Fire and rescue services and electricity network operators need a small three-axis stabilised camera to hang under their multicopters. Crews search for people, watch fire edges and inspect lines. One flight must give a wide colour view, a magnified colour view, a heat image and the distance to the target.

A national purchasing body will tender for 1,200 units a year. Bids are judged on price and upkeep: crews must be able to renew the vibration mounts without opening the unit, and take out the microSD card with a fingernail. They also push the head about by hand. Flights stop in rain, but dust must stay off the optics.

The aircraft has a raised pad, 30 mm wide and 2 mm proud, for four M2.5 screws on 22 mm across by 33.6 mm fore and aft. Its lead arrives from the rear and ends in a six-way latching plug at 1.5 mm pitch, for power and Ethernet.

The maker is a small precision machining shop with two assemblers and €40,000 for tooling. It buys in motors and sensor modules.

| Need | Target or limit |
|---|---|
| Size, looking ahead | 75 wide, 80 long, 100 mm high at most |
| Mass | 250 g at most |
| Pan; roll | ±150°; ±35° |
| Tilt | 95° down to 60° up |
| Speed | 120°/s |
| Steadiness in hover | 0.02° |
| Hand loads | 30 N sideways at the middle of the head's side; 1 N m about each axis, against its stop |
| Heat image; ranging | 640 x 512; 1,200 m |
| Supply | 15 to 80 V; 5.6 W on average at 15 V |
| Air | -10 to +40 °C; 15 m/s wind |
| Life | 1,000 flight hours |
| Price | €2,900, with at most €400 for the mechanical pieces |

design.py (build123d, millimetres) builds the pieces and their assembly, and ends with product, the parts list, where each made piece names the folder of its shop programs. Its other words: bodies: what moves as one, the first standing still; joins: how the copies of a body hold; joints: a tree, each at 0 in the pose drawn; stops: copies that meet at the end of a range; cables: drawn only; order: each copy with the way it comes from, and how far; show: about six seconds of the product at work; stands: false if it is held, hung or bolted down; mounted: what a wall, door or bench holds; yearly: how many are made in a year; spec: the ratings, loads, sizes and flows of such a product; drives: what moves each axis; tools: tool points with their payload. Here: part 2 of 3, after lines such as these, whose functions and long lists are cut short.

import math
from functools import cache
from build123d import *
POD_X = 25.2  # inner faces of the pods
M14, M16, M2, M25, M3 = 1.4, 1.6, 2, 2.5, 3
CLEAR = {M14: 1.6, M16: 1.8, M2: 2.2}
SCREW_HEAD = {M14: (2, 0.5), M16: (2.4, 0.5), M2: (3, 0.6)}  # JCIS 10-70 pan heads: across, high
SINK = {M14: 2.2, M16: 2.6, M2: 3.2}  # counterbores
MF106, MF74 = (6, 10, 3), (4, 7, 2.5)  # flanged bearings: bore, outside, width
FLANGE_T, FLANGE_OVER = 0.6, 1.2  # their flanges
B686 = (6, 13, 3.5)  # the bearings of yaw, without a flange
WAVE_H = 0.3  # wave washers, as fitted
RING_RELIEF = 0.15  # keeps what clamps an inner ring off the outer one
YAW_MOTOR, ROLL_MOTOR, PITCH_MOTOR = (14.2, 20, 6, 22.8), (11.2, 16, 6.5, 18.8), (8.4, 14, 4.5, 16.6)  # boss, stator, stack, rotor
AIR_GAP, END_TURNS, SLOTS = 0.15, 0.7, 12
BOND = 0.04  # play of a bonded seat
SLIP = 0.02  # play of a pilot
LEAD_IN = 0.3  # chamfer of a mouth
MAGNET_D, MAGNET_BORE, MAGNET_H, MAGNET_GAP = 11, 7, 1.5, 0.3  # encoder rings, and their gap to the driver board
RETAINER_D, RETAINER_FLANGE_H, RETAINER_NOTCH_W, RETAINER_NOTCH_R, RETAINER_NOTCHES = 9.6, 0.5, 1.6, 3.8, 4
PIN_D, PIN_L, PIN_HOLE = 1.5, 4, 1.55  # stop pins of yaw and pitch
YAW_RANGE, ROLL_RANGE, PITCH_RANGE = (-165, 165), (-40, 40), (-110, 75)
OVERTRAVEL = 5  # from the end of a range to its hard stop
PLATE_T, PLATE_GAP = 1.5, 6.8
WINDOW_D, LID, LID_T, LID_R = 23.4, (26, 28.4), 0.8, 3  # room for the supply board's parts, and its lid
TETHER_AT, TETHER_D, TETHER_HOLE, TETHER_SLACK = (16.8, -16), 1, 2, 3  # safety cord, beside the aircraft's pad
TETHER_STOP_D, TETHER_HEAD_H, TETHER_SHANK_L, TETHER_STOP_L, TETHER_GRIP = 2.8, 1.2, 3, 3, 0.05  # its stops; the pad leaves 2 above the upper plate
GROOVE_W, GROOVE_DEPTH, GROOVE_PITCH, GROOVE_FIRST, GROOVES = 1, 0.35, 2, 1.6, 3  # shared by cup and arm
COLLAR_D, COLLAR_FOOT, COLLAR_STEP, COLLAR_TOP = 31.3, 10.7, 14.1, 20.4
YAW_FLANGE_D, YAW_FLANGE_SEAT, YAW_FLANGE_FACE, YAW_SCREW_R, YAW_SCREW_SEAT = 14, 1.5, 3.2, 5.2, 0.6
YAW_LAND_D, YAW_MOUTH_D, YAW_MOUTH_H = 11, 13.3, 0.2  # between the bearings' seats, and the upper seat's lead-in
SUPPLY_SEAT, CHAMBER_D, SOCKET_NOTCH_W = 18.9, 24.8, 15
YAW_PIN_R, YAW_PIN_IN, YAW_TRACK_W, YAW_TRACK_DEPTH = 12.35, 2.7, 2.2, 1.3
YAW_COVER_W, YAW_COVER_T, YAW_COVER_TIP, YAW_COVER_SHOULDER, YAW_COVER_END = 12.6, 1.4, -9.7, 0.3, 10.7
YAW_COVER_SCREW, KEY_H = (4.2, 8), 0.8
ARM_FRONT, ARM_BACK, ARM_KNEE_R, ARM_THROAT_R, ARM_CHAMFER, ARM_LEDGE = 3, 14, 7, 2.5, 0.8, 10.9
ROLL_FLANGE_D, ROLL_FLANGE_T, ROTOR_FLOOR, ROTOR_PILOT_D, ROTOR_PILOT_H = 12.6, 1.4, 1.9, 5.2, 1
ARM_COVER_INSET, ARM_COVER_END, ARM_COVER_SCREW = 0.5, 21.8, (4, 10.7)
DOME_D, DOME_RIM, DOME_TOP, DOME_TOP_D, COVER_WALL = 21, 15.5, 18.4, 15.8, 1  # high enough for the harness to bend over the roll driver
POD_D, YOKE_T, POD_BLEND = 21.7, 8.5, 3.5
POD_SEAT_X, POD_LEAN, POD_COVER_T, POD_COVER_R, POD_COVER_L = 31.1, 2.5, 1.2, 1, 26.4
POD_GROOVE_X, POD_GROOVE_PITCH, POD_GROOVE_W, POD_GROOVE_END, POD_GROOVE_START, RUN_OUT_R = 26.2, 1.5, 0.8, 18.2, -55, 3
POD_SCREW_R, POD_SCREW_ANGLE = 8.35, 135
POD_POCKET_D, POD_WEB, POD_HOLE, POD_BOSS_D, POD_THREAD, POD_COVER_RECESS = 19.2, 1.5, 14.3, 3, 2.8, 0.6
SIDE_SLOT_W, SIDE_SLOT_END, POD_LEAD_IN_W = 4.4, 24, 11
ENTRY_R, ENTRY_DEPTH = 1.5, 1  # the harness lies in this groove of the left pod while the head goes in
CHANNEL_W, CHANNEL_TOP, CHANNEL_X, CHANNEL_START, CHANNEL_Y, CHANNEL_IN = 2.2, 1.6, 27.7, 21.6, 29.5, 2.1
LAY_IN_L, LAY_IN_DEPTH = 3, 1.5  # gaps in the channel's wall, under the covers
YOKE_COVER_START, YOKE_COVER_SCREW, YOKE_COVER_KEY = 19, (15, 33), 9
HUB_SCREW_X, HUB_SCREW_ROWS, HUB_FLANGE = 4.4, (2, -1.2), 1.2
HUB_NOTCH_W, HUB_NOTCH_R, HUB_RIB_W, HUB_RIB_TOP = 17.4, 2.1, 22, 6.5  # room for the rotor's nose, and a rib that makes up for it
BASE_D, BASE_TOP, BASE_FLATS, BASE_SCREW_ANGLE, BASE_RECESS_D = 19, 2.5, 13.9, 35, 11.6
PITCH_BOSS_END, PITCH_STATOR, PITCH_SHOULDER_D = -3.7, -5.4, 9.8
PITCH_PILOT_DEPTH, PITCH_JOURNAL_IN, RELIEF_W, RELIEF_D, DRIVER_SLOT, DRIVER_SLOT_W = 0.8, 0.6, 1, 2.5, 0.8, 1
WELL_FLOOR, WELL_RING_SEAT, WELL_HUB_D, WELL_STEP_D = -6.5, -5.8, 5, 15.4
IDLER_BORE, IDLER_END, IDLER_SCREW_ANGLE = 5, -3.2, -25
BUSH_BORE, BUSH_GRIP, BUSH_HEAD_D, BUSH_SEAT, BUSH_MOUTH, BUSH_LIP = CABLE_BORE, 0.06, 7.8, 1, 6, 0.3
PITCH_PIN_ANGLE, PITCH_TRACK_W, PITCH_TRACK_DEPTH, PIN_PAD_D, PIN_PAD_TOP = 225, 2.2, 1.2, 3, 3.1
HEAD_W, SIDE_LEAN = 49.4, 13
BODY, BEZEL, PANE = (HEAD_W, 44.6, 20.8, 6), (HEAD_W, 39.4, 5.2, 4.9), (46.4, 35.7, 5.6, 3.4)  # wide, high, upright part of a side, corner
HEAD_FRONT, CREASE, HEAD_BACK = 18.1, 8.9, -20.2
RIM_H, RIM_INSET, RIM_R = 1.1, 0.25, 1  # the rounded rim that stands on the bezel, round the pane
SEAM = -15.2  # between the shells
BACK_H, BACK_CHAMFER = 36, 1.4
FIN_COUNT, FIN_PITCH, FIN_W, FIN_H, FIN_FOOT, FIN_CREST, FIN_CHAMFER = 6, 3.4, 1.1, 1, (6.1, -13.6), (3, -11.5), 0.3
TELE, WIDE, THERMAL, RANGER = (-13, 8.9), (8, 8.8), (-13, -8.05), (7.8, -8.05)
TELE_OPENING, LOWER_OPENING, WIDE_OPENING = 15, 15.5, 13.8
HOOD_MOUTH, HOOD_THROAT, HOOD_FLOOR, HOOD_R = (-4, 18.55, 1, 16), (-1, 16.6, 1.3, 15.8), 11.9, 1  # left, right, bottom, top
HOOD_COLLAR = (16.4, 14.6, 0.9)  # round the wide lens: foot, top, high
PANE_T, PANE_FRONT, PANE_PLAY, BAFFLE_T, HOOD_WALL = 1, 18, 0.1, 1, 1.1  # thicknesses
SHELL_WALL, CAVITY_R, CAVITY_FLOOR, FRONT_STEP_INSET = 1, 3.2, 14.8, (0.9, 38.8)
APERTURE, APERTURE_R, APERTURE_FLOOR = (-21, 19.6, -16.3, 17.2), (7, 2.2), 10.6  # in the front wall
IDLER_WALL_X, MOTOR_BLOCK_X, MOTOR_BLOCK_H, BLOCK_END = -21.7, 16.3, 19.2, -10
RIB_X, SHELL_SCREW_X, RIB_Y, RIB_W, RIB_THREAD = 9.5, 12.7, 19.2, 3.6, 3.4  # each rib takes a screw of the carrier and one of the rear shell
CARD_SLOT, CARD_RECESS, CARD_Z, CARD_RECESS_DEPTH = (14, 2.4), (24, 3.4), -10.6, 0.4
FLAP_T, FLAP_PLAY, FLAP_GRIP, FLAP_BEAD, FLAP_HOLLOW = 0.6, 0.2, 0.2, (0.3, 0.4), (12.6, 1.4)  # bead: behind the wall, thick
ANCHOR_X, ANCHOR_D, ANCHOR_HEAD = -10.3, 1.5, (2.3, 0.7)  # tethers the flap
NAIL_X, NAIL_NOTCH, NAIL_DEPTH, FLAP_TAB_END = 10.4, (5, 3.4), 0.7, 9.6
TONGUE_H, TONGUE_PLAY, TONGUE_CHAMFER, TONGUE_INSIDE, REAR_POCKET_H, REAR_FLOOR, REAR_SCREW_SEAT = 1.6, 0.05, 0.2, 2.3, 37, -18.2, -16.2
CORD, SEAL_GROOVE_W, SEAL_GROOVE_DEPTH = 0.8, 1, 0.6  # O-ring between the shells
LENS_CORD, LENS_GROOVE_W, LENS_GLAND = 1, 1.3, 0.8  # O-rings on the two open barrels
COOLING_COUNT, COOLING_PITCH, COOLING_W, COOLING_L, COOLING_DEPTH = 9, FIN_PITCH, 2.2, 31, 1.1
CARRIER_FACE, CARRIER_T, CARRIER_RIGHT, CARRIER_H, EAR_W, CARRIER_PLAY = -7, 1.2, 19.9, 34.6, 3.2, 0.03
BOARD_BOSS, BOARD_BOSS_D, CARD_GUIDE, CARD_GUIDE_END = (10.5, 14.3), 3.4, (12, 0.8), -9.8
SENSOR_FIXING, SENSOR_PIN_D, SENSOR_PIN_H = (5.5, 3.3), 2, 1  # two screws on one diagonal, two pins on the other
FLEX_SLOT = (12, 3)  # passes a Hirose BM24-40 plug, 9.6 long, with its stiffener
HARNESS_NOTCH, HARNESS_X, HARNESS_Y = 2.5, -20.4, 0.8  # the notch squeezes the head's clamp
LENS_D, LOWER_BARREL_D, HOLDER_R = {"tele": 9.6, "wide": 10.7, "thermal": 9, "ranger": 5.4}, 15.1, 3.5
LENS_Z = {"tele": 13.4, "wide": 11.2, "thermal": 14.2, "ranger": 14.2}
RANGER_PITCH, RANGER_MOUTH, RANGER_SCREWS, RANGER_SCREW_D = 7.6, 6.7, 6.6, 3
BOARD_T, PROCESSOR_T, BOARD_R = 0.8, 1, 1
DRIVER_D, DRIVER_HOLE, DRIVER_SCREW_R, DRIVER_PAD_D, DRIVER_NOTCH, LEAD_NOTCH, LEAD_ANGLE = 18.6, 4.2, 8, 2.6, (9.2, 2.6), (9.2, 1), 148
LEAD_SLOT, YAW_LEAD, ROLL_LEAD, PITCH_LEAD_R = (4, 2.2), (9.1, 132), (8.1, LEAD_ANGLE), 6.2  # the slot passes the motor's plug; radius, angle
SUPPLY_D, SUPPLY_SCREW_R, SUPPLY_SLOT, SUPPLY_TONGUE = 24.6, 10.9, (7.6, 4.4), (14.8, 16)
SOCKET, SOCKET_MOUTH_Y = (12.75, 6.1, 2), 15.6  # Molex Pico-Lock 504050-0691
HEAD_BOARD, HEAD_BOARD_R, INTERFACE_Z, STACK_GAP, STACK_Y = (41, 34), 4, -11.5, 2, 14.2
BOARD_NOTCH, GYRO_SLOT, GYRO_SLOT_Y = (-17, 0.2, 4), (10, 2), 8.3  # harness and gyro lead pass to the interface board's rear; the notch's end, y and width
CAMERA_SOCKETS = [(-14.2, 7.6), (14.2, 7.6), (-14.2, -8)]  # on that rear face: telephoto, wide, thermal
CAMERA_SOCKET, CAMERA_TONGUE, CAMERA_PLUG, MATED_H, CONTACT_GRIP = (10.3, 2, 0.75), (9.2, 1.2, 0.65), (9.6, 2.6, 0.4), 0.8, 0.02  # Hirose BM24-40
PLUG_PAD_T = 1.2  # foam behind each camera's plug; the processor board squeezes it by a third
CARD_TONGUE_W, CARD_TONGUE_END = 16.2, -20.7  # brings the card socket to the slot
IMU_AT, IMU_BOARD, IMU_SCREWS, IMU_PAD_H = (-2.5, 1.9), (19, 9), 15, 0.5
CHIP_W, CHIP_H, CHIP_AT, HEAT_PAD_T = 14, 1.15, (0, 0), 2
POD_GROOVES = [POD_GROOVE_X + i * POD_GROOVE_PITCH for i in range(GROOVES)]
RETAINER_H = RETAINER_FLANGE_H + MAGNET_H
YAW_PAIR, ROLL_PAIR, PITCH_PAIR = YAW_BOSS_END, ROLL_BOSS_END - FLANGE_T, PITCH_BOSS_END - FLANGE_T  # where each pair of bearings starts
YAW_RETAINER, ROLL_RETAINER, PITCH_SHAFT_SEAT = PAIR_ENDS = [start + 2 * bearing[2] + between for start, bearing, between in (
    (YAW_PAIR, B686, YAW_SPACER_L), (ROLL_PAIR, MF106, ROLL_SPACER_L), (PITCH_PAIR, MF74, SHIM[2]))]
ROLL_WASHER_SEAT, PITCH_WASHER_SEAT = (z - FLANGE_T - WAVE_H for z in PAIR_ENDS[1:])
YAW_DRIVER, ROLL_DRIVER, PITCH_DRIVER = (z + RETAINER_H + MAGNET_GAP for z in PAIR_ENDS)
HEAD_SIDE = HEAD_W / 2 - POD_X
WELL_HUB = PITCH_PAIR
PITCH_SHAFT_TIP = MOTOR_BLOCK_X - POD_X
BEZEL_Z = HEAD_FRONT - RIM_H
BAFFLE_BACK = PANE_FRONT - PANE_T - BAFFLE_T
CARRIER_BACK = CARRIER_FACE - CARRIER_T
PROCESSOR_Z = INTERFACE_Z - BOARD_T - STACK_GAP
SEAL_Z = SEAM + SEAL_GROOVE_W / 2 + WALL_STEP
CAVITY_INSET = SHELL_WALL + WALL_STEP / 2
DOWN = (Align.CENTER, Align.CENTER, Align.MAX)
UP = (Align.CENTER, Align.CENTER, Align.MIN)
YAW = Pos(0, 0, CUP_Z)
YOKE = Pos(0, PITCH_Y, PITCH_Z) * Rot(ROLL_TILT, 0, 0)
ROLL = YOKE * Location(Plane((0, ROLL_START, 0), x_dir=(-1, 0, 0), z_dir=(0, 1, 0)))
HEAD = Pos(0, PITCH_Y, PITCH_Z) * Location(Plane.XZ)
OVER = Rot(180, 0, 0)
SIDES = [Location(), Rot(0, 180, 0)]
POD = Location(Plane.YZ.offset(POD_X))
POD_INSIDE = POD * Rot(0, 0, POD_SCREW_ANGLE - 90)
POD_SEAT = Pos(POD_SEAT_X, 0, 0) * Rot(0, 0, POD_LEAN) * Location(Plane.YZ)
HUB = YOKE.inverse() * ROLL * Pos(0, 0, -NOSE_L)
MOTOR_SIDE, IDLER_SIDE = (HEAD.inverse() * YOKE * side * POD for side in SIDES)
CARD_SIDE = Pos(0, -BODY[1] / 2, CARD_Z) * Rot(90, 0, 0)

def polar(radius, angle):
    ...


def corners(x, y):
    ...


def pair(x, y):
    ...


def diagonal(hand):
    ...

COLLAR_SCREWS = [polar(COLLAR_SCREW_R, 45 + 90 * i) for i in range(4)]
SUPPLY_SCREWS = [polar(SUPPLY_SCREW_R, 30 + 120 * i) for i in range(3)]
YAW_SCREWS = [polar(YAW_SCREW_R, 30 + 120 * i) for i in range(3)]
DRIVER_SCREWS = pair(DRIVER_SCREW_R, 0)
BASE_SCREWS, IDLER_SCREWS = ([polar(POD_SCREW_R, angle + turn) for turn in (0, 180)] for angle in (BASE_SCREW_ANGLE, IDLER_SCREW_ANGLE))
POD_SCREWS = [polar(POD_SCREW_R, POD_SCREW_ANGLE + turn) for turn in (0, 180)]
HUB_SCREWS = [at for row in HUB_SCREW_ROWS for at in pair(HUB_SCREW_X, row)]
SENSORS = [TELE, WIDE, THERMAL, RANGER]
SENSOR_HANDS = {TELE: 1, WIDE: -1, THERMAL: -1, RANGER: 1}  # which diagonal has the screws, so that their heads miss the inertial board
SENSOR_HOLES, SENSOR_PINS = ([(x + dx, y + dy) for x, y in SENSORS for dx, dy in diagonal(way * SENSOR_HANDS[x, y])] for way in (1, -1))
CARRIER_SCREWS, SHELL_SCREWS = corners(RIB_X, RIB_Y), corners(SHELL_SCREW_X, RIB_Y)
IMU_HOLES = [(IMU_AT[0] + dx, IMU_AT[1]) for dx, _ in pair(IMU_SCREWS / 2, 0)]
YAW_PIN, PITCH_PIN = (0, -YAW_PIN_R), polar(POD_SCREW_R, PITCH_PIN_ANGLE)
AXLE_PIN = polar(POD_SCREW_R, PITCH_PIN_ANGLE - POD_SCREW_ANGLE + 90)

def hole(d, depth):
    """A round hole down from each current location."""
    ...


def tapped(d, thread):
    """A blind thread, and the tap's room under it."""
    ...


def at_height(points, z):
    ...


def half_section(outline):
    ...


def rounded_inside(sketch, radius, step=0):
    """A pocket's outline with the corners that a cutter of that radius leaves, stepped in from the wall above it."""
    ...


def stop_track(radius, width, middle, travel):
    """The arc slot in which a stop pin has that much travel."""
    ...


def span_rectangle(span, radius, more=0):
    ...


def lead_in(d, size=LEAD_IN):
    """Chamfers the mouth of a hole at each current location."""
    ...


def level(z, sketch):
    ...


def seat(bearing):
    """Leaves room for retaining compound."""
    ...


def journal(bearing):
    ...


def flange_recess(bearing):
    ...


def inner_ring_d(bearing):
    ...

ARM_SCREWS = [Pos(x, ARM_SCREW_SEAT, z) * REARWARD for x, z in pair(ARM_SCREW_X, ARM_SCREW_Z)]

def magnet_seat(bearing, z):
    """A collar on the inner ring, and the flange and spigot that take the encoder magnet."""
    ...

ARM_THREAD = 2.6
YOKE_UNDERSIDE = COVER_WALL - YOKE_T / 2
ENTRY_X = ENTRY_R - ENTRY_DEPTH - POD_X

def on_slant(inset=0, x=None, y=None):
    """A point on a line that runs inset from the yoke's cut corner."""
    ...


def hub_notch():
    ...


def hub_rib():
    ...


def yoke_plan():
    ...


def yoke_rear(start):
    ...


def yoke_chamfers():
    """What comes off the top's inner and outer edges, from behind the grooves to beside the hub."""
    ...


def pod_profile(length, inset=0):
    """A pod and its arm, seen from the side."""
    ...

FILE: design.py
def pod_groove():
    """Runs round the pod and out along the top of its arm."""
    start = polar(POD_D / 2 - GROOVE_DEPTH + RUN_OUT_R, POD_GROOVE_START)
    with BuildSketch() as groove:
        add(pod_profile(2 * POD_D, -1))
        add(pod_profile(3 * POD_D, GROOVE_DEPTH), mode=Mode.SUBTRACT)
        Polygon((0, 0), polar(2 * POD_D, POD_GROOVE_START), (3 * POD_D, -POD_D), (3 * POD_D, POD_D), (POD_GROOVE_END, POD_D), (POD_GROOVE_END, 0), align=None, mode=Mode.SUBTRACT)
        with Locations(start, (POD_GROOVE_END, YOKE_T / 2 - GROOVE_DEPTH + RUN_OUT_R)):
            Circle(RUN_OUT_R)
    return groove.sketch


def pod_pocket():
    with BuildSketch() as pocket:
        Circle(POD_POCKET_D / 2)
        with Locations(*POD_SCREWS):
            Circle(POD_BOSS_D / 2, mode=Mode.SUBTRACT)
        SlotCenterPoint((SIDE_SLOT_END / 2, 0), (SIDE_SLOT_END - SIDE_SLOT_W / 2, 0), SIDE_SLOT_W)
    return rounded_inside(pocket.sketch, 1.1)


def pod_lead_in():
    """The chamfer of the pilot, between the bosses."""
    with BuildPart() as cone:
        with Locations((0, 0, POD_WEB)):
            Cone(POD_HOLE / 2, POD_HOLE / 2 + LEAD_IN, LEAD_IN, align=DOWN)
        Box(POD_D, POD_LEAD_IN_W, POD_D, mode=Mode.INTERSECT)
    return cone.part


def channel_path():
    right = [(CHANNEL_X, CHANNEL_START), on_slant(CHANNEL_IN, x=CHANNEL_X), on_slant(CHANNEL_IN, y=CHANNEL_Y)]
    with BuildLine() as path:
        FilletPolyline(*right, *[(-x, y) for x, y in right[::-1]], radius=5)
    return path.wire()


def yoke_channel():
    with BuildSketch() as channel:
        SlotArc(channel_path(), CHANNEL_W)
    return channel.sketch


def lay_in_gaps():
    """Open the channel to the front of the hub and to the left pod's slot, so that the harness is laid in with its plug on."""
    with BuildSketch() as gaps:
        SlotCenterPoint((0, CHANNEL_Y - LAY_IN_L / 2), (0, CHANNEL_Y), CHANNEL_W)
        SlotCenterPoint((-CHANNEL_X - LAY_IN_L / 2, CHANNEL_START), (-CHANNEL_X, CHANNEL_START), CHANNEL_W)
    return gaps.sketch


@cache
def make_yoke():
    """Screwed to the roll rotor; the right pod takes the pitch motor, the left one the idler axle."""
    with BuildPart() as yoke:
        extrude(yoke_plan(), POD_D, both=True)
        extrude(Plane.YZ * pod_profile(2 * POD_D), 2 * POD_X, both=True, mode=Mode.INTERSECT)
        for x in POD_GROOVES:
            for side in (-1, 1):
                extrude(Plane.YZ.offset(side * x) * pod_groove(), POD_GROOVE_W / 2, both=True, mode=Mode.SUBTRACT)
        add(yoke_chamfers(), mode=Mode.SUBTRACT)
        extrude(hub_rib(), HUB_RIB_TOP)
        extrude(hub_notch(), YOKE_T, both=True, mode=Mode.SUBTRACT)
        for side, inner_screws in zip(SIDES, (BASE_SCREWS, IDLER_SCREWS)):
            extrude(side * POD * level(POD_WEB, pod_pocket()), POD_D, mode=Mode.SUBTRACT)
            with Locations(side * POD):
                Cylinder(POD_HOLE / 2, POD_D, align=UP, mode=Mode.SUBTRACT)
            add(side * POD_INSIDE * pod_lead_in(), mode=Mode.SUBTRACT)
            with Locations(*[side * POD_INSIDE * Pos(x, y, POD_WEB) for x, y in inner_screws]):
                hole(M14, POD_WEB)
            with Locations(*[side * POD_SEAT * Pos(at) for at in POD_SCREWS]):
                tapped(M14, POD_THREAD)
        with Locations(SIDES[1] * POD * Pos(*PITCH_PIN, POD_WEB)):
            hole(PIN_HOLE, POD_WEB)
        with Locations((ENTRY_X, 0, 0)):
            hole(2 * ENTRY_R, POD_D)
        # cable channel, under its cover
        with Locations((0, YOKE_COVER_START, YOKE_UNDERSIDE)):
            Box(4 * POD_X, POD_D, COVER_WALL, align=(Align.CENTER, Align.MIN, Align.MAX), mode=Mode.SUBTRACT)
        extrude(level(CHANNEL_TOP, yoke_channel()), -YOKE_T, mode=Mode.SUBTRACT)
        extrude(level(YOKE_UNDERSIDE, lay_in_gaps()), LAY_IN_DEPTH, mode=Mode.SUBTRACT)
        with Locations(*[Pos(x, y, YOKE_UNDERSIDE) * OVER for x, y in pair(*YOKE_COVER_SCREW)]):
            tapped(M14, ARM_THREAD)
        # pilot and screws of the roll shaft
        with Locations(HUB):
            hole(ROTOR_PILOT_D, YOKE_T)
        with Locations(*[HUB * Pos(x, y, -HUB_FLANGE) for x, y in HUB_SCREWS]):
            hole(SINK[M16], YOKE_T)
            Cylinder(CLEAR[M16] / 2, HUB_FLANGE, align=UP, mode=Mode.SUBTRACT)
    return yoke.part


@cache
def make_yoke_cover():
    with BuildPart() as cover:
        extrude(yoke_rear(YOKE_COVER_START + 0.1), COVER_WALL, dir=(0, 0, -1))
        extrude(hub_notch(), -COVER_WALL, mode=Mode.SUBTRACT)
        with Locations(*pair(YOKE_COVER_KEY, CHANNEL_Y)):
            Box(COVER_WALL, CHANNEL_W - 0.2, KEY_H, align=UP)
        with Locations(*pair(*YOKE_COVER_SCREW)):
            hole(CLEAR[M14], COVER_WALL)
    return cover.part


def pod_cover_recess():
    with BuildSketch() as recess:
        Circle(DRIVER_D / 2 - 0.4)
        Rectangle(BASE_FLATS - 0.4, POD_D, rotation=POD_SCREW_ANGLE, mode=Mode.INTERSECT)
        fillet(recess.vertices(), 3.2)
    return recess.sketch


@cache
def make_pod_cover():
    with BuildPart() as cover:
        extrude(pod_profile(POD_COVER_L), POD_COVER_T)
        fillet(cover.edges().group_by(Axis.Z)[-1], POD_COVER_R)
        extrude(pod_cover_recess(), POD_COVER_RECESS, mode=Mode.SUBTRACT)
        with Locations(*at_height(POD_SCREWS, POD_COVER_T)):
            hole(SINK[M14], SCREW_HEAD[M14][1])
            hole(CLEAR[M14], POD_COVER_T)
    return cover.part


PITCH_STATOR_TOP = PITCH_STATOR + PITCH_MOTOR[2]
PITCH_BASE = [(BASE_D, PITCH_DRIVER), (BASE_D, POD_WEB), (POD_HOLE - SLIP, POD_WEB), (POD_HOLE - SLIP, 0, 0.3), (PITCH_SHOULDER_D, 0),
              (PITCH_SHOULDER_D, PITCH_STATOR_TOP), (PITCH_MOTOR[0], PITCH_STATOR_TOP), (PITCH_MOTOR[0], PITCH_BOSS_END, 0.15),
              (seat(MF74), PITCH_BOSS_END, 0.15), (seat(MF74), PITCH_WASHER_SEAT, 0.15), (flange_recess(MF74), PITCH_WASHER_SEAT),
              (flange_recess(MF74), PITCH_SHAFT_SEAT - RING_RELIEF), (BASE_RECESS_D, PITCH_SHAFT_SEAT - RING_RELIEF), (BASE_RECESS_D, PITCH_DRIVER)]


def base_pads():
    with BuildSketch() as pads:
        for x, y in DRIVER_SCREWS:
            SlotCenterPoint((1.5 * x, y), (x, y), DRIVER_PAD_D)
    return pads.sketch


def lead_notch():
    """Open to the rim, so that the motor's leads are laid in with their plug on."""
    with BuildSketch() as notch:
        with PolarLocations(PITCH_LEAD_R, 1, LEAD_ANGLE):
            SlotOverall(BASE_D / 3, LEAD_SLOT[1], align=(Align.MIN, Align.CENTER))
    return notch.sketch


@cache
def make_pitch_base():
    """Carries the pitch stator and bearings into the head's well; its flats clock it between the pod's bosses."""
    with BuildPart() as base:
        revolve(half_section(PITCH_BASE), Axis.Z)
        Box(2 * BASE_D, BASE_FLATS, BASE_D, mode=Mode.INTERSECT)
        with BuildSketch(Plane.XY.offset(BASE_TOP)):
            Circle(BASE_D)
            add(base_pads(), mode=Mode.SUBTRACT)
        extrude(amount=PITCH_DRIVER, mode=Mode.SUBTRACT)
        with Locations(*at_height(BASE_SCREWS, BASE_TOP)):
            hole(CLEAR[M14], BASE_TOP - POD_WEB)
        with Locations(*at_height(DRIVER_SCREWS, PITCH_DRIVER)):
            hole(M14, PITCH_DRIVER)
        extrude(lead_notch(), BASE_TOP, mode=Mode.SUBTRACT)
    return base.part


PITCH_SHAFT_SHOULDER, PITCH_PILOT_FLOOR = WELL_HUB - PITCH_JOURNAL_IN, WELL_HUB - PITCH_PILOT_DEPTH
PITCH_SHAFT_TOP = PITCH_SHAFT_SEAT + RETAINER_H
PITCH_SHAFT = [(0, PITCH_SHAFT_TIP), (M3, PITCH_SHAFT_TIP, 0.3), (M3, PITCH_SHAFT_SHOULDER), (journal(MF74), PITCH_SHAFT_SHOULDER, 0.15),
               (journal(MF74), PITCH_SHAFT_SEAT), *magnet_seat(MF74, PITCH_SHAFT_SEAT), (0, PITCH_SHAFT_TOP)]


@cache
def make_pitch_shaft():
    """Screws into the head with M3 x 0.35 and clamps both inner rings against the well's hub; holds the encoder magnet.

    Its thread is primed and locked like the retainers', and breaks away at about 0.3 N m.
    """
    with BuildPart() as shaft:
        revolve(half_section(PITCH_SHAFT), Axis.Z)
        with BuildSketch(Plane.XZ):
            with Locations((RELIEF_D / 2, PITCH_SHAFT_SHOULDER)):
                Rectangle(M3, RELIEF_W, align=(Align.MIN, Align.MAX))
        revolve(axis=Axis.Z, mode=Mode.SUBTRACT)
        with Locations((0, 0, PITCH_SHAFT_TOP)):
            Box(2 * MAGNET_D, DRIVER_SLOT_W, DRIVER_SLOT, align=DOWN, mode=Mode.SUBTRACT)
    return shaft.part


BUSH_RECESS_D = BUSH_HEAD_D + 0.2
IDLER_AXLE = [(BASE_D, PIN_PAD_TOP), (BASE_D, POD_WEB), (POD_HOLE - SLIP, POD_WEB), (POD_HOLE - SLIP, 0, 0.3), (journal(MF106), 0),
              (journal(MF106), IDLER_END, 0.3), (IDLER_BORE, IDLER_END), (IDLER_BORE, BUSH_SEAT, 0.2), (BUSH_RECESS_D, BUSH_SEAT), (BUSH_RECESS_D, PIN_PAD_TOP)]


def pin_pad():
    with BuildSketch() as pad:
        SlotCenterPoint([1.5 * v for v in AXLE_PIN], AXLE_PIN, PIN_PAD_D)
    return pad.sketch


@cache
def make_idler_axle():
    """Floats in the head's left bearing and leads the harness in.

    The stop pin stands in a blind seat under the pad and bears on the pod's web; 0.2 off the floor of its track, it can leave neither way.
    """
    with BuildPart() as axle:
        revolve(half_section(IDLER_AXLE), Axis.Z)
        Box(2 * BASE_D, BASE_FLATS, BASE_D, mode=Mode.INTERSECT)
        with BuildSketch(Plane.XY.offset(BASE_TOP)):
            Circle(BASE_D)
            add(pin_pad(), mode=Mode.SUBTRACT)
        extrude(amount=PIN_PAD_TOP - BASE_TOP, mode=Mode.SUBTRACT)
        with Locations(*at_height(IDLER_SCREWS, BASE_TOP)):
            hole(CLEAR[M14], BASE_TOP - POD_WEB)
        with Locations((*AXLE_PIN, BASE_TOP)):
            hole(PIN_HOLE, BASE_TOP - POD_WEB)
    return axle.part


BUSH_END = HEAD_SIDE - MF106[2]
IDLER_BUSH = [(BUSH_HEAD_D, BASE_TOP), (BUSH_HEAD_D, BUSH_SEAT), (IDLER_BORE + BUSH_GRIP, BUSH_SEAT), (IDLER_BORE + BUSH_GRIP, BUSH_END, 0.15),
              (BUSH_BORE, BUSH_END, BUSH_LIP), (BUSH_BORE, BASE_TOP, (BUSH_MOUTH - BUSH_BORE) / 2)]


@cache
def make_idler_bush():
    """Lines the axle's bore and stands proud of its end, so that the harness turns on acetal and touches no metal edge."""
    with BuildPart() as bush:
        revolve(half_section(IDLER_BUSH), Axis.Z)
    return bush.part


# ================================================================ head
def head_outline(sizes, inset=0, blend=0):
    """A section of the head: flat top and bottom, and sides that lean in from an upright part."""
    width, height, upright, radius = sizes
    x, y = width / 2 - inset, height / 2 - inset
    knee = upright / 2 - inset * math.tan(math.radians(SIDE_LEAN / 2))
    top = x - (y - knee) * math.tan(math.radians(SIDE_LEAN))
    with BuildSketch() as outline:
        Polygon((x, -knee), (x, knee), (top, y), (-top, y), (-x, knee), (-x, -knee), (-top, -y), (top, -y), align=None)
        if blend:
            fillet([v for v in outline.vertices() if abs(v.X) > x - 0.01], blend)
        fillet([v for v in outline.vertices() if abs(v.Y) > y - 0.01], radius - inset)
    return outline.sketch


def cavity(stage):
    """The front shell's room: 0 behind the blocks, 1 beside them, 2 beside the ribs too, 3 in the tapered front."""
    if stage == 0:
        return head_outline(BODY, SHELL_WALL)
    inset, height = FRONT_STEP_INSET
    with BuildSketch() as room:
        add(head_outline(BODY, CAVITY_INSET) if stage < 3 else head_outline((HEAD_W, height + 2 * inset, 10, 5.1), inset + 0.1))
        with Locations((IDLER_WALL_X, 0)):
            Rectangle(HEAD_W, HEAD_W, align=(Align.MAX, Align.CENTER), mode=Mode.SUBTRACT)
        with Locations((MOTOR_BLOCK_X + HEAD_W / 2, 0)):
            RectangleRounded(HEAD_W, MOTOR_BLOCK_H, 2, mode=Mode.SUBTRACT)
        for x, y in CARRIER_SCREWS + SHELL_SCREWS if stage > 1 else []:
            SlotCenterPoint((x, 1.5 * y), (x, y), RIB_W, mode=Mode.SUBTRACT)
    return rounded_inside(room.sketch, CAVITY_R)


CAVITY_LEVELS = [SEAM, BLOCK_END, CARRIER_FACE, CREASE, CAVITY_FLOOR]
PITCH_TRACK = (POD_SCREW_R, PITCH_TRACK_W, PITCH_PIN_ANGLE + sum(PITCH_RANGE) / -2, PITCH_RANGE[1] - PITCH_RANGE[0] + 2 * OVERTRAVEL)
FINS = [(i - (FIN_COUNT - 1) / 2) * FIN_PITCH for i in range(FIN_COUNT)]


def aperture():
    left, right, bottom, top = APERTURE
    with BuildSketch() as opening:
        Polygon((left, bottom), (right, bottom), (right, top), (left, top), align=None)
        fillet(opening.vertices().sort_by_distance((right, top))[1:], APERTURE_R[0])
        fillet(opening.vertices().sort_by_distance((right, top))[0], APERTURE_R[1])
    return opening.sketch


def oblong(sizes, x=0):
    with BuildSketch() as slot:
        with Locations((x, 0)):
            SlotOverall(*sizes)
    return slot.sketch


def card_cuts():
    """Recess of the flap, notch for a nail under its tab, and the slot."""
    return [(oblong(CARD_RECESS), CARD_RECESS_DEPTH), (oblong(NAIL_NOTCH, NAIL_X), NAIL_DEPTH), (oblong(CARD_SLOT), SHELL_WALL)]


@cache
def front_skin():
    with BuildPart() as skin:
        extrude(level(SEAM, head_outline(BODY)), CREASE - SEAM)
        loft([level(CREASE, head_outline(BODY)), level(BEZEL_Z, head_outline(BEZEL))], ruled=True)
        extrude(level(BEZEL_Z, head_outline(BEZEL, RIM_INSET)), RIM_H)
        fillet(skin.edges().group_by(Axis.Z)[-1], RIM_R)
    return skin.part


def fin():
    """Stands on y = 0: ramped at both ends, and chamfered along its crest."""
    with BuildPart() as rib:
        with BuildSketch(Plane.YZ):
            Polygon((0, FIN_FOOT[0]), (0, FIN_FOOT[1]), (FIN_H, FIN_CREST[1]), (FIN_H, FIN_CREST[0]), align=None)
        extrude(amount=FIN_W / 2, both=True)
        with BuildSketch() as section:
            Rectangle(FIN_W, FIN_H, align=(Align.CENTER, Align.MIN))
            chamfer(section.vertices().group_by(Axis.Y)[-1], FIN_CHAMFER)
        extrude(amount=-SEAM, both=True, mode=Mode.INTERSECT)
    return rib.part


@cache
def make_front_shell():
    """The head's body, with the bezel, the pitch rotor's well on the right and the idler's seat on the left."""
    one_fin = fin()
    with BuildPart() as shell:
        add(front_skin())
        with Locations(*[(x, BODY[1] / 2) for x in FINS]):
            add(one_fin)
        for stage, (start, end) in enumerate(zip(CAVITY_LEVELS, CAVITY_LEVELS[1:])):
            extrude(level(start, cavity(stage)), end - start, mode=Mode.SUBTRACT)
        loft([level(SEAM, head_outline(BODY, SHELL_WALL - LEAD_IN)), level(SEAM + LEAD_IN, cavity(0))], ruled=True, mode=Mode.SUBTRACT)
        extrude(level(BAFFLE_BACK, head_outline(PANE)), HEAD_FRONT, mode=Mode.SUBTRACT)
        extrude(level(APERTURE_FLOOR, aperture()), HEAD_FRONT, mode=Mode.SUBTRACT)
        with Locations(*[Pos(x, y, CARRIER_FACE) * OVER for x, y in CARRIER_SCREWS + SHELL_SCREWS]):
            tapped(M16, RIB_THREAD)
        # well of the pitch motor
        well = half_section([(0, 0), (PITCH_MOTOR[3], 0), (PITCH_MOTOR[3], WELL_RING_SEAT), (WELL_STEP_D, WELL_RING_SEAT), (WELL_STEP_D, WELL_FLOOR),
                             (WELL_HUB_D, WELL_FLOOR), (WELL_HUB_D, WELL_HUB), (journal(MF74) + SLIP, WELL_HUB), (journal(MF74) + SLIP, PITCH_PILOT_FLOOR),
                             (M3, PITCH_PILOT_FLOOR), (M3, PITCH_SHAFT_TIP), (0, PITCH_SHAFT_TIP)])
        revolve(MOTOR_SIDE * well, Axis.X, mode=Mode.SUBTRACT)
        with Locations(MOTOR_SIDE * Pos(0, 0, HEAD_SIDE)):
            lead_in(PITCH_MOTOR[3])
        # idler's seat and the stop pin's track
        with Locations(IDLER_SIDE * Pos(0, 0, HEAD_SIDE)):
            hole(flange_recess(MF106), FLANGE_T)
            hole(seat(MF106), MF106[2])
            with Locations((0, 0, -FLANGE_T)):
                lead_in(seat(MF106))
        extrude(IDLER_SIDE * level(HEAD_SIDE, stop_track(*PITCH_TRACK)), -PITCH_TRACK_DEPTH, mode=Mode.SUBTRACT)
        # slot for a microSD card, 11 x 1: its end lies 0.6 inside the skin, and a nail clicks it at 1.4
        for outline, depth in card_cuts():
            extrude(CARD_SIDE * outline, -depth, mode=Mode.SUBTRACT)
        with Locations(CARD_SIDE * Pos(ANCHOR_X, 0)):
            hole(ANCHOR_D, SHELL_WALL)
    return shell.part


def rear_pocket():
    with BuildSketch() as pocket:
        add(head_outline((BODY[0], REAR_POCKET_H + 2 * TONGUE_INSIDE, *BODY[2:]), TONGUE_INSIDE))
        with Locations(*SHELL_SCREWS):
            Circle(RIB_W / 2, mode=Mode.SUBTRACT)
    return rounded_inside(pocket.sketch, CAVITY_R)


COOLING = [(i - (COOLING_COUNT - 1) / 2) * COOLING_PITCH for i in range(COOLING_COUNT)]


@cache
def rear_skin():
    width, height, upright, radius = BODY
    shoulder = HEAD_BACK + BACK_CHAMFER
    shoulder_h = height - (height - BACK_H) * (SEAM - shoulder) / (SEAM - HEAD_BACK)
    with BuildPart() as skin:
        loft([level(SEAM, head_outline(BODY)), level(shoulder, head_outline((width, shoulder_h, upright, radius))),
              level(HEAD_BACK, head_outline((width, BACK_H + 2 * BACK_CHAMFER, upright, radius), BACK_CHAMFER))], ruled=True)
    return skin.part

@cache
def make_rear_shell():
    """Closes the head and sheds the processor's heat; it is screwed to the front shell, and leaves the carrier alone."""
    with BuildPart() as shell:
        add(rear_skin())
        extrude(level(SEAM, head_outline(BODY, SHELL_WALL + TONGUE_PLAY)), TONGUE_H)
        chamfer(shell.edges().group_by(Axis.Z)[-1], TONGUE_CHAMFER)
        with BuildSketch(Plane.XY.offset(SEAL_Z)):
            add(head_outline(BODY))
            add(head_outline(BODY, SHELL_WALL + TONGUE_PLAY + SEAL_GROOVE_DEPTH), mode=Mode.SUBTRACT)
        extrude(amount=SEAL_GROOVE_W / 2, both=True, mode=Mode.SUBTRACT)
        extrude(level(REAR_FLOOR, rear_pocket()), -HEAD_BACK, mode=Mode.SUBTRACT)
        with BuildSketch(Plane.XY.offset(HEAD_BACK)):
            with Locations(*[(x, 0) for x in COOLING]):
                SlotOverall(COOLING_L, COOLING_W, rotation=90)
        extrude(amount=COOLING_DEPTH, mode=Mode.SUBTRACT)
        with Locations(*at_height(SHELL_SCREWS, REAR_SCREW_SEAT)):
            hole(SINK[M16], REAR_SCREW_SEAT - HEAD_BACK)
            Cylinder(CLEAR[M16] / 2, -REAR_SCREW_SEAT, align=UP, mode=Mode.SUBTRACT)
    return shell.part


def hood(more):
    """The wide camera's hood, grown by a wall."""
    front = PANE_FRONT - PANE_T
    with BuildPart() as funnel:
        loft([level(front, span_rectangle(HOOD_MOUTH, HOOD_R, more)), level(HOOD_FLOOR - more, span_rectangle(HOOD_THROAT, HOOD_R, more))], ruled=True)
    return funnel.part


def hood_collar():
    foot, top, high = HOOD_COLLAR
    with BuildPart() as collar:
        with Locations((*WIDE, HOOD_FLOOR)):
            Cone(foot / 2, top / 2, high, align=UP)
            Cylinder(WIDE_OPENING / 2, high, align=UP, mode=Mode.SUBTRACT)
        add(hood(0), mode=Mode.INTERSECT)
    return collar.part


@cache
def make_baffle():
    """The black mask behind the pane."""
    with BuildPart() as baffle:
        extrude(level(BAFFLE_BACK, head_outline(PANE, PANE_PLAY)), BAFFLE_T)
        add(hood(HOOD_WALL))
        add(hood(0), mode=Mode.SUBTRACT)
        add(hood_collar())
        for at, d in zip(SENSORS, (TELE_OPENING, WIDE_OPENING, LOWER_OPENING, LOWER_OPENING)):
            with Locations((*at, HOOD_FLOOR if at == WIDE else BAFFLE_BACK + BAFFLE_T)):
                hole(d, HOOD_WALL)
        with Locations(*[Pos(*at, BAFFLE_BACK) * OVER for at in (THERMAL, RANGER)]):
            lead_in(LOWER_OPENING)
    return baffle.part


EAR_END = BODY[1] / 2 - CAVITY_INSET - CARRIER_PLAY


def carrier_plan():
    """A pilot in the front shell: its ears lie against top and bottom, its sides against the idler's wall and the motor's block."""
    with BuildSketch() as plan:
        add(span_rectangle((IDLER_WALL_X + CARRIER_PLAY, CARRIER_RIGHT, -CARRIER_H / 2, CARRIER_H / 2), 2.5))
        RectangleRounded(2 * RIB_X + EAR_W, 2 * EAR_END, EAR_W / 2)
        with Locations((MOTOR_BLOCK_X - CARRIER_PLAY + HEAD_W / 2, 0)):
            RectangleRounded(HEAD_W, MOTOR_BLOCK_H + 2, 2.1, mode=Mode.SUBTRACT)
        with Locations((HARNESS_X - HARNESS_NOTCH / 2, HARNESS_Y)):
            SlotCenterToCenter(HARNESS_NOTCH, HARNESS_NOTCH, mode=Mode.SUBTRACT)
        fillet([v for v in plan.vertices() if abs(abs(v.Y) - CARRIER_H / 2) < 0.01 and abs(v.X) < RIB_X + EAR_W], 1.6)
    return plan.sketch


def card_guide():
    """Closes the gap over the card socket, so that a tilted card can't miss its mouth; it starts behind the flap's bead."""
    with BuildSketch() as guide:
        with Locations((0, SHELL_WALL + FLAP_BEAD[1] - BODY[1] / 2)):
            SlotOverall(*CARD_GUIDE, align=(Align.CENTER, Align.MIN))
    return guide.sketch


@cache
def make_carrier():
    """The four sensors seat on its front, each on two pins; the boards are screwed to its back."""
    with BuildPart() as carrier:
        extrude(level(CARRIER_BACK, carrier_plan()), CARRIER_T)
        chamfer(carrier.edges().group_by(Axis.Z)[-1], LEAD_IN)
        for places, d, end in ((corners(*BOARD_BOSS), BOARD_BOSS_D, INTERFACE_Z), (IMU_HOLES, DRIVER_PAD_D, CARRIER_BACK - IMU_PAD_H)):
            with Locations(*at_height(places, CARRIER_BACK)):
                Cylinder(d / 2, CARRIER_BACK - end, align=DOWN)
        extrude(level(CARD_GUIDE_END, card_guide()), CARRIER_BACK - CARD_GUIDE_END)
        for places, d in ((corners(*BOARD_BOSS), M16), (IMU_HOLES, M14), (SENSOR_HOLES + CARRIER_SCREWS, CLEAR[M16]), (SENSOR_PINS, SENSOR_PIN_D + SLIP)):
            with Locations(*at_height(places, CARRIER_FACE)):
                hole(d, CARRIER_FACE - INTERFACE_Z)
        with BuildSketch(Plane.XY.offset(CARRIER_BACK)):
            with Locations(*SENSORS):
                SlotOverall(*FLEX_SLOT)
        extrude(amount=CARRIER_T, mode=Mode.SUBTRACT)
    return carrier.part


FLAP_WALL = SHELL_WALL - CARD_RECESS_DEPTH


def flap_hollow(depth):
    with BuildPart() as hollow:
        extrude(oblong(FLAP_HOLLOW), -depth)
    return hollow.part


@cache
def make_card_flap():
    """A hollow plug round the card's end, with a bead behind the wall; its strap hangs on an anchor, and a nail lifts its tab."""
    (slot_l, slot_w), (bead, bead_t), (head_d, head_h) = CARD_SLOT, FLAP_BEAD, ANCHOR_HEAD
    strap_end = (FLAP_PLAY - CARD_RECESS[0]) / 2
    with BuildPart() as flap:
        extrude(oblong((FLAP_TAB_END - strap_end, CARD_RECESS[1] - FLAP_PLAY), (FLAP_TAB_END + strap_end) / 2), FLAP_T)
        extrude(oblong((slot_l + FLAP_GRIP, slot_w + FLAP_GRIP)), -FLAP_WALL)
        extrude(level(-FLAP_WALL, oblong((slot_l + 2 * bead, slot_w + 2 * bead))), -bead_t, taper=40)
        add(flap_hollow(FLAP_WALL + bead_t), mode=Mode.SUBTRACT)
        with Locations((ANCHOR_X, 0, 0)):
            Cylinder(ANCHOR_D / 2, FLAP_WALL, align=DOWN)
            with Locations((0, 0, -FLAP_WALL)):
                Cone(ANCHOR_D / 3, head_d / 2, head_h, align=DOWN)
    return flap.part


@cache
def make_plug_pad():
    with BuildPart() as pad:
        Box(*CAMERA_PLUG[:2], PLUG_PAD_T, align=UP)
    return pad.part


@cache
def make_heat_pad():
    with BuildPart() as pad:
        with BuildSketch():
            RectangleRounded(CHIP_W, CHIP_W, 1)
        extrude(amount=HEAT_PAD_T)
    return pad.part


# ================================================================ boards, bare; their parts stand on +z
def screw_slots(places):
    """Screw holes near a round board's edge are open to it."""
    with BuildSketch() as slots:
        for x, y in places:
            SlotCenterPoint((1.5 * x, 1.5 * y), (x, y), CLEAR[M14])
    return slots.sketch


@cache
def make_driver_board():
    with BuildPart() as board:
        with BuildSketch():
            Circle(DRIVER_D / 2)
            Circle(DRIVER_HOLE / 2, mode=Mode.SUBTRACT)
            with PolarLocations(DRIVER_NOTCH[0], 2, start_angle=90):
                Circle(DRIVER_NOTCH[1], mode=Mode.SUBTRACT)
            with Locations(polar(LEAD_NOTCH[0], LEAD_ANGLE)):
                Circle(LEAD_NOTCH[1], mode=Mode.SUBTRACT)
            add(screw_slots(DRIVER_SCREWS), mode=Mode.SUBTRACT)
        extrude(amount=BOARD_T)
    return board.part


@cache
def make_supply_board():
    """The cables come up through its slot; its tongue carries the aircraft's socket out to the collar's rear."""
    with BuildPart() as board:
        with BuildSketch() as outline:
            Circle(SUPPLY_D / 2)
            Rectangle(*SUPPLY_TONGUE, align=(Align.CENTER, Align.MIN))
            fillet([v for v in outline.vertices() if v.Y > 1], 0.6)
            SlotOverall(*SUPPLY_SLOT, mode=Mode.SUBTRACT)
            add(screw_slots(SUPPLY_SCREWS), mode=Mode.SUBTRACT)
        extrude(amount=BOARD_T)
    return board.part


def head_board_outline():
    with BuildSketch() as outline:
        RectangleRounded(*HEAD_BOARD, HEAD_BOARD_R)
    return outline.sketch


@cache
def make_interface_board():
    """The card socket is on its front; every lead plugs in on its rear, in the open, before the processor board goes on."""
    notch_end, notch_y, notch_w = BOARD_NOTCH
    with BuildPart() as board:
        with BuildSketch() as outline:
            add(head_board_outline())
            Rectangle(CARD_TONGUE_W, -CARD_TONGUE_END, align=(Align.CENTER, Align.MAX))
            fillet([v for v in outline.vertices() if abs(abs(v.X) - CARD_TONGUE_W / 2) < 0.01], 0.6)
            with Locations((notch_end, notch_y)):
                SlotOverall(2 * notch_w, notch_w, align=(Align.MAX, Align.CENTER), mode=Mode.SUBTRACT)
            with Locations((IMU_AT[0], GYRO_SLOT_Y)):
                SlotOverall(*GYRO_SLOT, mode=Mode.SUBTRACT)
        extrude(amount=BOARD_T)
        with Locations(*at_height(corners(*BOARD_BOSS), BOARD_T)):
            hole(CLEAR[M16], BOARD_T)
    return board.part


@cache
def make_processor_board():
    with BuildPart() as board:
        extrude(head_board_outline(), PROCESSOR_T)
        with Locations(*at_height(corners(*BOARD_BOSS), PROCESSOR_T)):
            hole(CLEAR[M16], PROCESSOR_T)
    return board.part


@cache
def make_inertial_board():
    with BuildPart() as board:
        with BuildSketch():
            RectangleRounded(*IMU_BOARD, BOARD_R)
        extrude(amount=BOARD_T)
        with Locations(*at_height(pair(IMU_SCREWS / 2, 0), BOARD_T)):
            hole(CLEAR[M14], BOARD_T)
    return board.part


# ================================================================ bought parts
@cache
def make_screw(d, length):
    across, high = SCREW_HEAD[d]
    with BuildPart() as screw:
        revolve(half_section([(0, high), (across, high, 0.12), (across, 0), (d, 0), (d, -length, 0.2), (0, -length)]), Axis.Z)
        with BuildSketch(Plane.XY.offset(high)):
            for turn in (0, 90):
                Rectangle(0.6 * across, 0.16 * across, rotation=turn)
        extrude(amount=-0.8 * high, mode=Mode.SUBTRACT)
    return screw.part


@cache
def make_ring(bore, outside, height, edge=0):
    """Wave washers, magnets, spacers, shim, grommet, clamps, dust rings, the cord's lower stop and inner bearing rings."""
    corner = (edge,) if edge else ()
    with BuildPart() as ring:
        revolve(half_section([(bore, 0, *corner), (outside, 0), (outside, height), (bore, height, *corner)]), Axis.Z)
    return ring.part


def make_inner_ring(bearing):
    return make_ring(bearing[0], inner_ring_d(bearing), bearing[2], 0.15)


YAW_WASHER = (YAW_LAND_D + 0.1, B686[1] - 0.2)
ROLL_WASHER, PITCH_WASHER = ((bearing[1] + 0.1, flange_recess(bearing) - 0.1) for bearing in (MF106, MF74))


def make_wave_washer(sizes):
    return make_ring(*sizes, WAVE_H)


@cache
def make_outer_ring(bearing, flanged=True):
    """With its balls and shields; a flange lies on z = 0."""
    _, outside, width = bearing
    inside, shield = inner_ring_d(bearing) + 0.1, outside - 1.1
    foot = [(outside + FLANGE_OVER, 0, 0.1), (outside + FLANGE_OVER, FLANGE_T), (outside, FLANGE_T)] if flanged else [(outside, 0, 0.15)]
    with BuildPart() as ring:
        revolve(half_section([(inside, 0.15), (shield, 0.15), (shield, 0), *foot, (outside, width, 0.15), (shield, width), (shield, width - 0.15), (inside, width - 0.15)]), Axis.Z)
    return ring.part


def tooth_w(motor):
    return motor[1] / SLOTS


def stator_ring(motor):
    return motor[0] + tooth_w(motor)


@cache
def make_stator(motor):
    boss, outside, stack, _ = motor
    with BuildPart() as stator:
        with BuildSketch():
            Circle(outside / 2)
            with PolarLocations(outside / 2, SLOTS, start_angle=180 / SLOTS):
                Rectangle(1, 0.7, mode=Mode.SUBTRACT)
            Circle(outside / 2 - 0.35, mode=Mode.SUBTRACT)
            with PolarLocations((outside + stator_ring(motor)) / 4 - 0.1, SLOTS):
                Rectangle((outside - stator_ring(motor)) / 2, tooth_w(motor))
            Circle(stator_ring(motor) / 2)
            Circle((boss + BOND) / 2, mode=Mode.SUBTRACT)
        extrude(amount=stack)
        chamfer([e for e in stator.edges().filter_by(GeomType.CIRCLE) if e.radius < boss / 2 + BOND], 0.15)
    return stator.part


@cache
def make_windings(motor):
    _, outside, stack, _ = motor
    inside = stator_ring(motor) + 0.4
    with BuildPart() as coils:
        with BuildSketch(Plane.XY.offset(-END_TURNS)):
            Circle(outside / 2 - 0.4)
            Circle(inside / 2, mode=Mode.SUBTRACT)
        extrude(amount=stack + 2 * END_TURNS)
        fillet(coils.edges().filter_by(GeomType.CIRCLE), 0.5)
        add(make_stator(motor), mode=Mode.SUBTRACT)
    return coils.part


@cache
def make_magnet_ring(motor, height):
    """Fourteen poles in a steel sleeve."""
    _, stator, _, outside = motor
    inside = stator + 2 * AIR_GAP
    with BuildPart() as ring:
        revolve(half_section([(inside, 0), (outside - BOND, 0, 0.15), (outside - BOND, height), (inside, height)]), Axis.Z)
    return ring.part


@cache
def make_stop_pin():
    with BuildPart() as pin:
        Cylinder(PIN_D / 2, PIN_L, align=UP)
        chamfer(pin.edges().filter_by(GeomType.CIRCLE), 0.1)
    return pin.part


@cache
def make_safety_cord():
    """Its upper stop is pressed into the upper plate from above; the lower one is crimped on under the lower plate."""
    shank, end = TETHER_HOLE + TETHER_GRIP, -(2 * PLATE_T + PLATE_GAP + TETHER_SLACK + TETHER_STOP_L)
    with BuildPart() as cord:
        revolve(half_section([(0, TETHER_HEAD_H), (TETHER_STOP_D, TETHER_HEAD_H, 0.2), (TETHER_STOP_D, 0), (shank, 0), (shank, -TETHER_SHANK_L, 0.2),
                              (TETHER_D, -TETHER_SHANK_L), (TETHER_D, end), (0, end)]), Axis.Z)
    return cord.part


@cache
def make_pane():
    with BuildPart() as pane:
        with BuildSketch():
            add(head_outline(PANE, PANE_PLAY))
            with Locations(THERMAL, RANGER):
                Circle(LOWER_OPENING / 2, mode=Mode.SUBTRACT)
        extrude(amount=PANE_T)
    return pane.part


SENSOR_THREAD = 2.6
LENS_SEAL_Z = BAFFLE_BACK + (LEAD_IN + BAFFLE_T) / 2
LENS_SEAL_ROOT = LOWER_OPENING - 2 * LENS_GLAND
SEAL_GROOVE = [(LOWER_BARREL_D, LENS_SEAL_Z - LENS_GROOVE_W / 2), (LENS_SEAL_ROOT, LENS_SEAL_Z - LENS_GROOVE_W / 2),
               (LENS_SEAL_ROOT, LENS_SEAL_Z + LENS_GROOVE_W / 2), (LOWER_BARREL_D, LENS_SEAL_Z + LENS_GROOVE_W / 2)]


def sensor_body(at, width, length, barrel):
    """A square holder on the carrier, with two tapped holes and two locating pins, and the lens barrel in front of it."""
    with BuildPart() as body:
        with BuildSketch(Plane.XY.offset(CARRIER_FACE)):
            RectangleRounded(width, width, HOLDER_R)
        extrude(amount=length)
        revolve(half_section([(0, CARRIER_FACE + length), (barrel[0][0], CARRIER_FACE + length), *barrel, (0, barrel[-1][1])]), Axis.Z)
        with Locations(*[Pos(x, y, CARRIER_FACE) * OVER for x, y in diagonal(SENSOR_HANDS[at])]):
            hole(M16, SENSOR_THREAD)
        with Locations(*at_height(diagonal(-SENSOR_HANDS[at]), CARRIER_FACE)):
            Cylinder(SENSOR_PIN_D / 2, SENSOR_PIN_H, align=DOWN)
        chamfer(body.edges().group_by(Axis.Z)[0], LEAD_IN)
    return body.part


def make_tele_camera():
    lens, vertex = LENS_D["tele"], LENS_Z["tele"]
    return sensor_body(TELE, 16, 6.5, [(12, 3), (14.6, 5), (14.6, 16.8, 0.2), (13.6, 16.8), (13.2, 15.9), (12, 15.9), (11.4, 14.9), (10.4, 14.9), (lens, vertex + 0.5), (lens, vertex)])


def make_wide_camera():
    lens, vertex = LENS_D["wide"], LENS_Z["wide"]
    return sensor_body(WIDE, 16, 7.5, [(12, 6), (13.3, 7), (13.3, 12.8, 0.3), (12.2, 12.8), (12, 12.3), (11.2, 12.3), (lens, vertex + 0.5), (lens, vertex)])


def make_thermal_camera():
    lens, vertex = LENS_D["thermal"], LENS_Z["thermal"]
    with BuildPart() as camera:
        add(sensor_body(THERMAL, 17, 10.5, [(14, 7), (LOWER_BARREL_D, 8), *SEAL_GROOVE, (LOWER_BARREL_D, PANE_FRONT, 0.15), (13.6, PANE_FRONT), (13.3, 17.4), (12.6, 17.4),
                                 (12.2, 15.9), (11.4, 15.9), (lens + 0.6, vertex + 0.8), (lens, vertex + 0.8), (lens, vertex)]))
        for radius, z in ((LOWER_BARREL_D / 2, PANE_FRONT), (lens / 2 - 0.4, vertex + 1)):
            with Locations((0, 0, z)):
                with PolarLocations(radius, 4):
                    Box(2, 1, 1, mode=Mode.SUBTRACT)
    return camera.part


RANGER_EYES = [(0, side * RANGER_PITCH / 2) for side in (-1, 1)]


def make_rangefinder():
    with BuildPart() as ranger:
        add(sensor_body(RANGER, 15.6, 8.5, [*SEAL_GROOVE, (LOWER_BARREL_D, PANE_FRONT, 0.15)]))
        with Locations(*at_height(RANGER_EYES, PANE_FRONT)):
            hole(LENS_D["ranger"], PANE_FRONT - LENS_Z["ranger"])
            hole(RANGER_MOUTH, 0.5)
        with Locations(*at_height(pair(RANGER_SCREWS / 2, 0), PANE_FRONT)):
            hole(RANGER_SCREW_D, 0.6)
            Cylinder(RANGER_SCREW_D / 2 - 0.15, 0.7, align=DOWN)
            hole(1.4, 0.5)
    return ranger.part


@cache
def make_lens(d, crown):
    with BuildPart() as lens:
        with BuildSketch(Plane.XZ):
            with BuildLine():
                Polyline((0, 0.5 + crown), (0, 0), (d / 2, 0), (d / 2, 0.5))
                TangentArc((0, 0.5 + crown), (d / 2, 0.5), tangent=(1, 0))
            make_face()
        revolve(axis=Axis.Z)
    return lens.part


@cache
def make_lens_seal():
    with BuildPart() as seal:
        Torus((LOWER_OPENING + LENS_SEAL_ROOT) / 4, LENS_CORD / 2)
    return seal.part


@cache
def make_shell_seal():
    path = head_outline(BODY, SHELL_WALL + (TONGUE_PLAY + SEAL_GROOVE_DEPTH) / 2, blend=2).wire()
    with BuildPart() as seal:
        with BuildSketch(Plane(path @ 0, z_dir=path % 0)):
            Circle(CORD / 2)
        sweep(path=path)
    return seal.part


@cache
def make_processor():
    with BuildPart() as chip:
        Box(CHIP_W, CHIP_W, CHIP_H, align=UP)
    return chip.part


@cache
def make_socket():
    """Six ways at 1.5, side entry, with a seat for the plug's latch at each end; its mouth lies on y = 0 and faces +y."""
    width, depth, height = SOCKET
    with BuildPart() as socket:
        Box(width, depth, height, align=(Align.CENTER, Align.MAX, Align.MIN))
        with Locations((0, 0, 0.3)):
            Box(width - 1.5, depth - 2, height - 0.6, align=(Align.CENTER, Align.MAX, Align.MIN), mode=Mode.SUBTRACT)
    return socket.part


@cache
def make_camera_socket():
    long, wide, high = CAMERA_TONGUE
    with BuildPart() as socket:
        Box(*CAMERA_SOCKET, align=UP)
        with Locations((0, 0, MATED_H)):
            Box(long - CONTACT_GRIP, wide - CONTACT_GRIP, high, align=DOWN, mode=Mode.SUBTRACT)
    return socket.part


@cache
def make_camera_plug():
    """The end of a camera's flex, with its stiffener, as mated."""
    with BuildPart() as plug:
        with Locations((0, 0, MATED_H)):
            Box(*CAMERA_TONGUE, align=DOWN)
            Box(*CAMERA_PLUG, align=UP)
    return plug.part


# ================================================================ assembly
LOWER_PLATE = YAW * Pos(0, 0, COLLAR_TOP)
UPPER_PLATE = LOWER_PLATE * Pos(0, 0, PLATE_T + PLATE_GAP)
MOTOR_POD, IDLER_POD = (YOKE * side * POD_INSIDE for side in SIDES)
POD_COVERS = [YOKE * side * POD_SEAT for side in SIDES]
DRIVERS = [YAW * Pos(0, 0, YAW_DRIVER), ROLL * Pos(0, 0, ROLL_DRIVER), MOTOR_POD * Pos(0, 0, PITCH_DRIVER)]
SUPPLY = YAW * Pos(0, 0, SUPPLY_SEAT)
INERTIAL = HEAD * Pos(*IMU_AT, CARRIER_BACK - IMU_PAD_H) * OVER
INTERFACE = HEAD * Pos(0, 0, INTERFACE_Z - BOARD_T)
PROCESSOR = HEAD * Pos(0, 0, PROCESSOR_Z) * OVER
YOKE_COVER = YOKE * Pos(0, 0, YOKE_UNDERSIDE)


def up(frame, z):
    return frame * Pos(0, 0, z)


def on(frame, points, z, turn=Location()):
    return [frame * Pos(x, y, z) * turn for x, y in points]


def bearing_pair(frame, start, end):
    return [up(frame, start), up(frame, end) * OVER]


# A wave washer under the second bearing's outer ring parts the outer rings while their compound cures; after that it bears no load
YAW_BEARINGS = bearing_pair(YAW, YAW_PAIR, YAW_RETAINER)
BEARINGS_6 = [up(IDLER_POD, HEAD_SIDE) * OVER, *bearing_pair(ROLL, ROLL_PAIR, ROLL_RETAINER)]
BEARINGS_4 = bearing_pair(MOTOR_POD, PITCH_PAIR, PITCH_SHAFT_SEAT)
CAMERA_PLUGS = on(INTERFACE, CAMERA_SOCKETS, 0, OVER)
MAGNETS = [up(frame, end + RETAINER_FLANGE_H) for frame, end in zip((YAW, ROLL, MOTOR_POD), PAIR_ENDS)]
STOP_PINS = [YAW * Pos(*YAW_PIN, COLLAR_FOOT + YAW_PIN_IN) * OVER, IDLER_POD * Pos(*AXLE_PIN, BASE_TOP) * OVER]

# Screws: size, length and places, by what they hold
SCREWS = {
    "Plate screw": (M2, 6, on(LOWER_PLATE, COLLAR_SCREWS, PLATE_T + LID_T)),
    "Arm screw": (M2, 6, [YAW * at for at in ARM_SCREWS]),
    "Shaft screw": (M16, 2.5, on(YAW, YAW_SCREWS, YAW_SCREW_SEAT, OVER)),
    "Yoke screw": (M16, 3, on(YOKE * HUB, HUB_SCREWS, -HUB_FLANGE, OVER)),
    "Carrier screw": (M16, 4, on(HEAD, CARRIER_SCREWS, CARRIER_BACK, OVER)),
    "Shell screw": (M16, 12, on(HEAD, SHELL_SCREWS, REAR_SCREW_SEAT, OVER)),
    "Sensor screw": (M16, 3, on(HEAD, SENSOR_HOLES, CARRIER_BACK, OVER)),
    "Stack screw": (M16, 6, on(PROCESSOR, corners(*BOARD_BOSS), PROCESSOR_T)),
    "Pitch board screw": (M14, 2.2, on(DRIVERS[2], DRIVER_SCREWS, BOARD_T)),
    "Board screw": (M14, 2.5, [at for board in DRIVERS[:2] for at in on(board, DRIVER_SCREWS, BOARD_T)] + on(SUPPLY, SUPPLY_SCREWS, BOARD_T)),
    "Gyro screw": (M14, 2.2, on(INERTIAL, pair(IMU_SCREWS / 2, 0), BOARD_T)),
    "Base screw": (M14, 2.5, on(MOTOR_POD, BASE_SCREWS, BASE_TOP) + on(IDLER_POD, IDLER_SCREWS, BASE_TOP)),
    "Cover screw": (M14, 3, on(YAW, pair(*YAW_COVER_SCREW), SCREW_HEAD[M14][1] - YAW_COVER_T, OVER) + on(ROLL, pair(*ARM_COVER_SCREW), ARM_BACK + COVER_WALL)
                    + on(YOKE_COVER, pair(*YOKE_COVER_SCREW), -COVER_WALL, OVER)
                    + [at for cover in POD_COVERS for at in on(cover, POD_SCREWS, POD_COVER_T - SCREW_HEAD[M14][1])]),
}


def screws(name):
    d, length, places = SCREWS[name]
    return [at * make_screw(d, length) for at in places]


# ================================================================ wiring
HARNESS_D, BRANCH_D, LEAD_D, FLEX_T, BEND = 1.25, 0.8, 0.4, 0.2, 3.1  # the bend radius in diameters
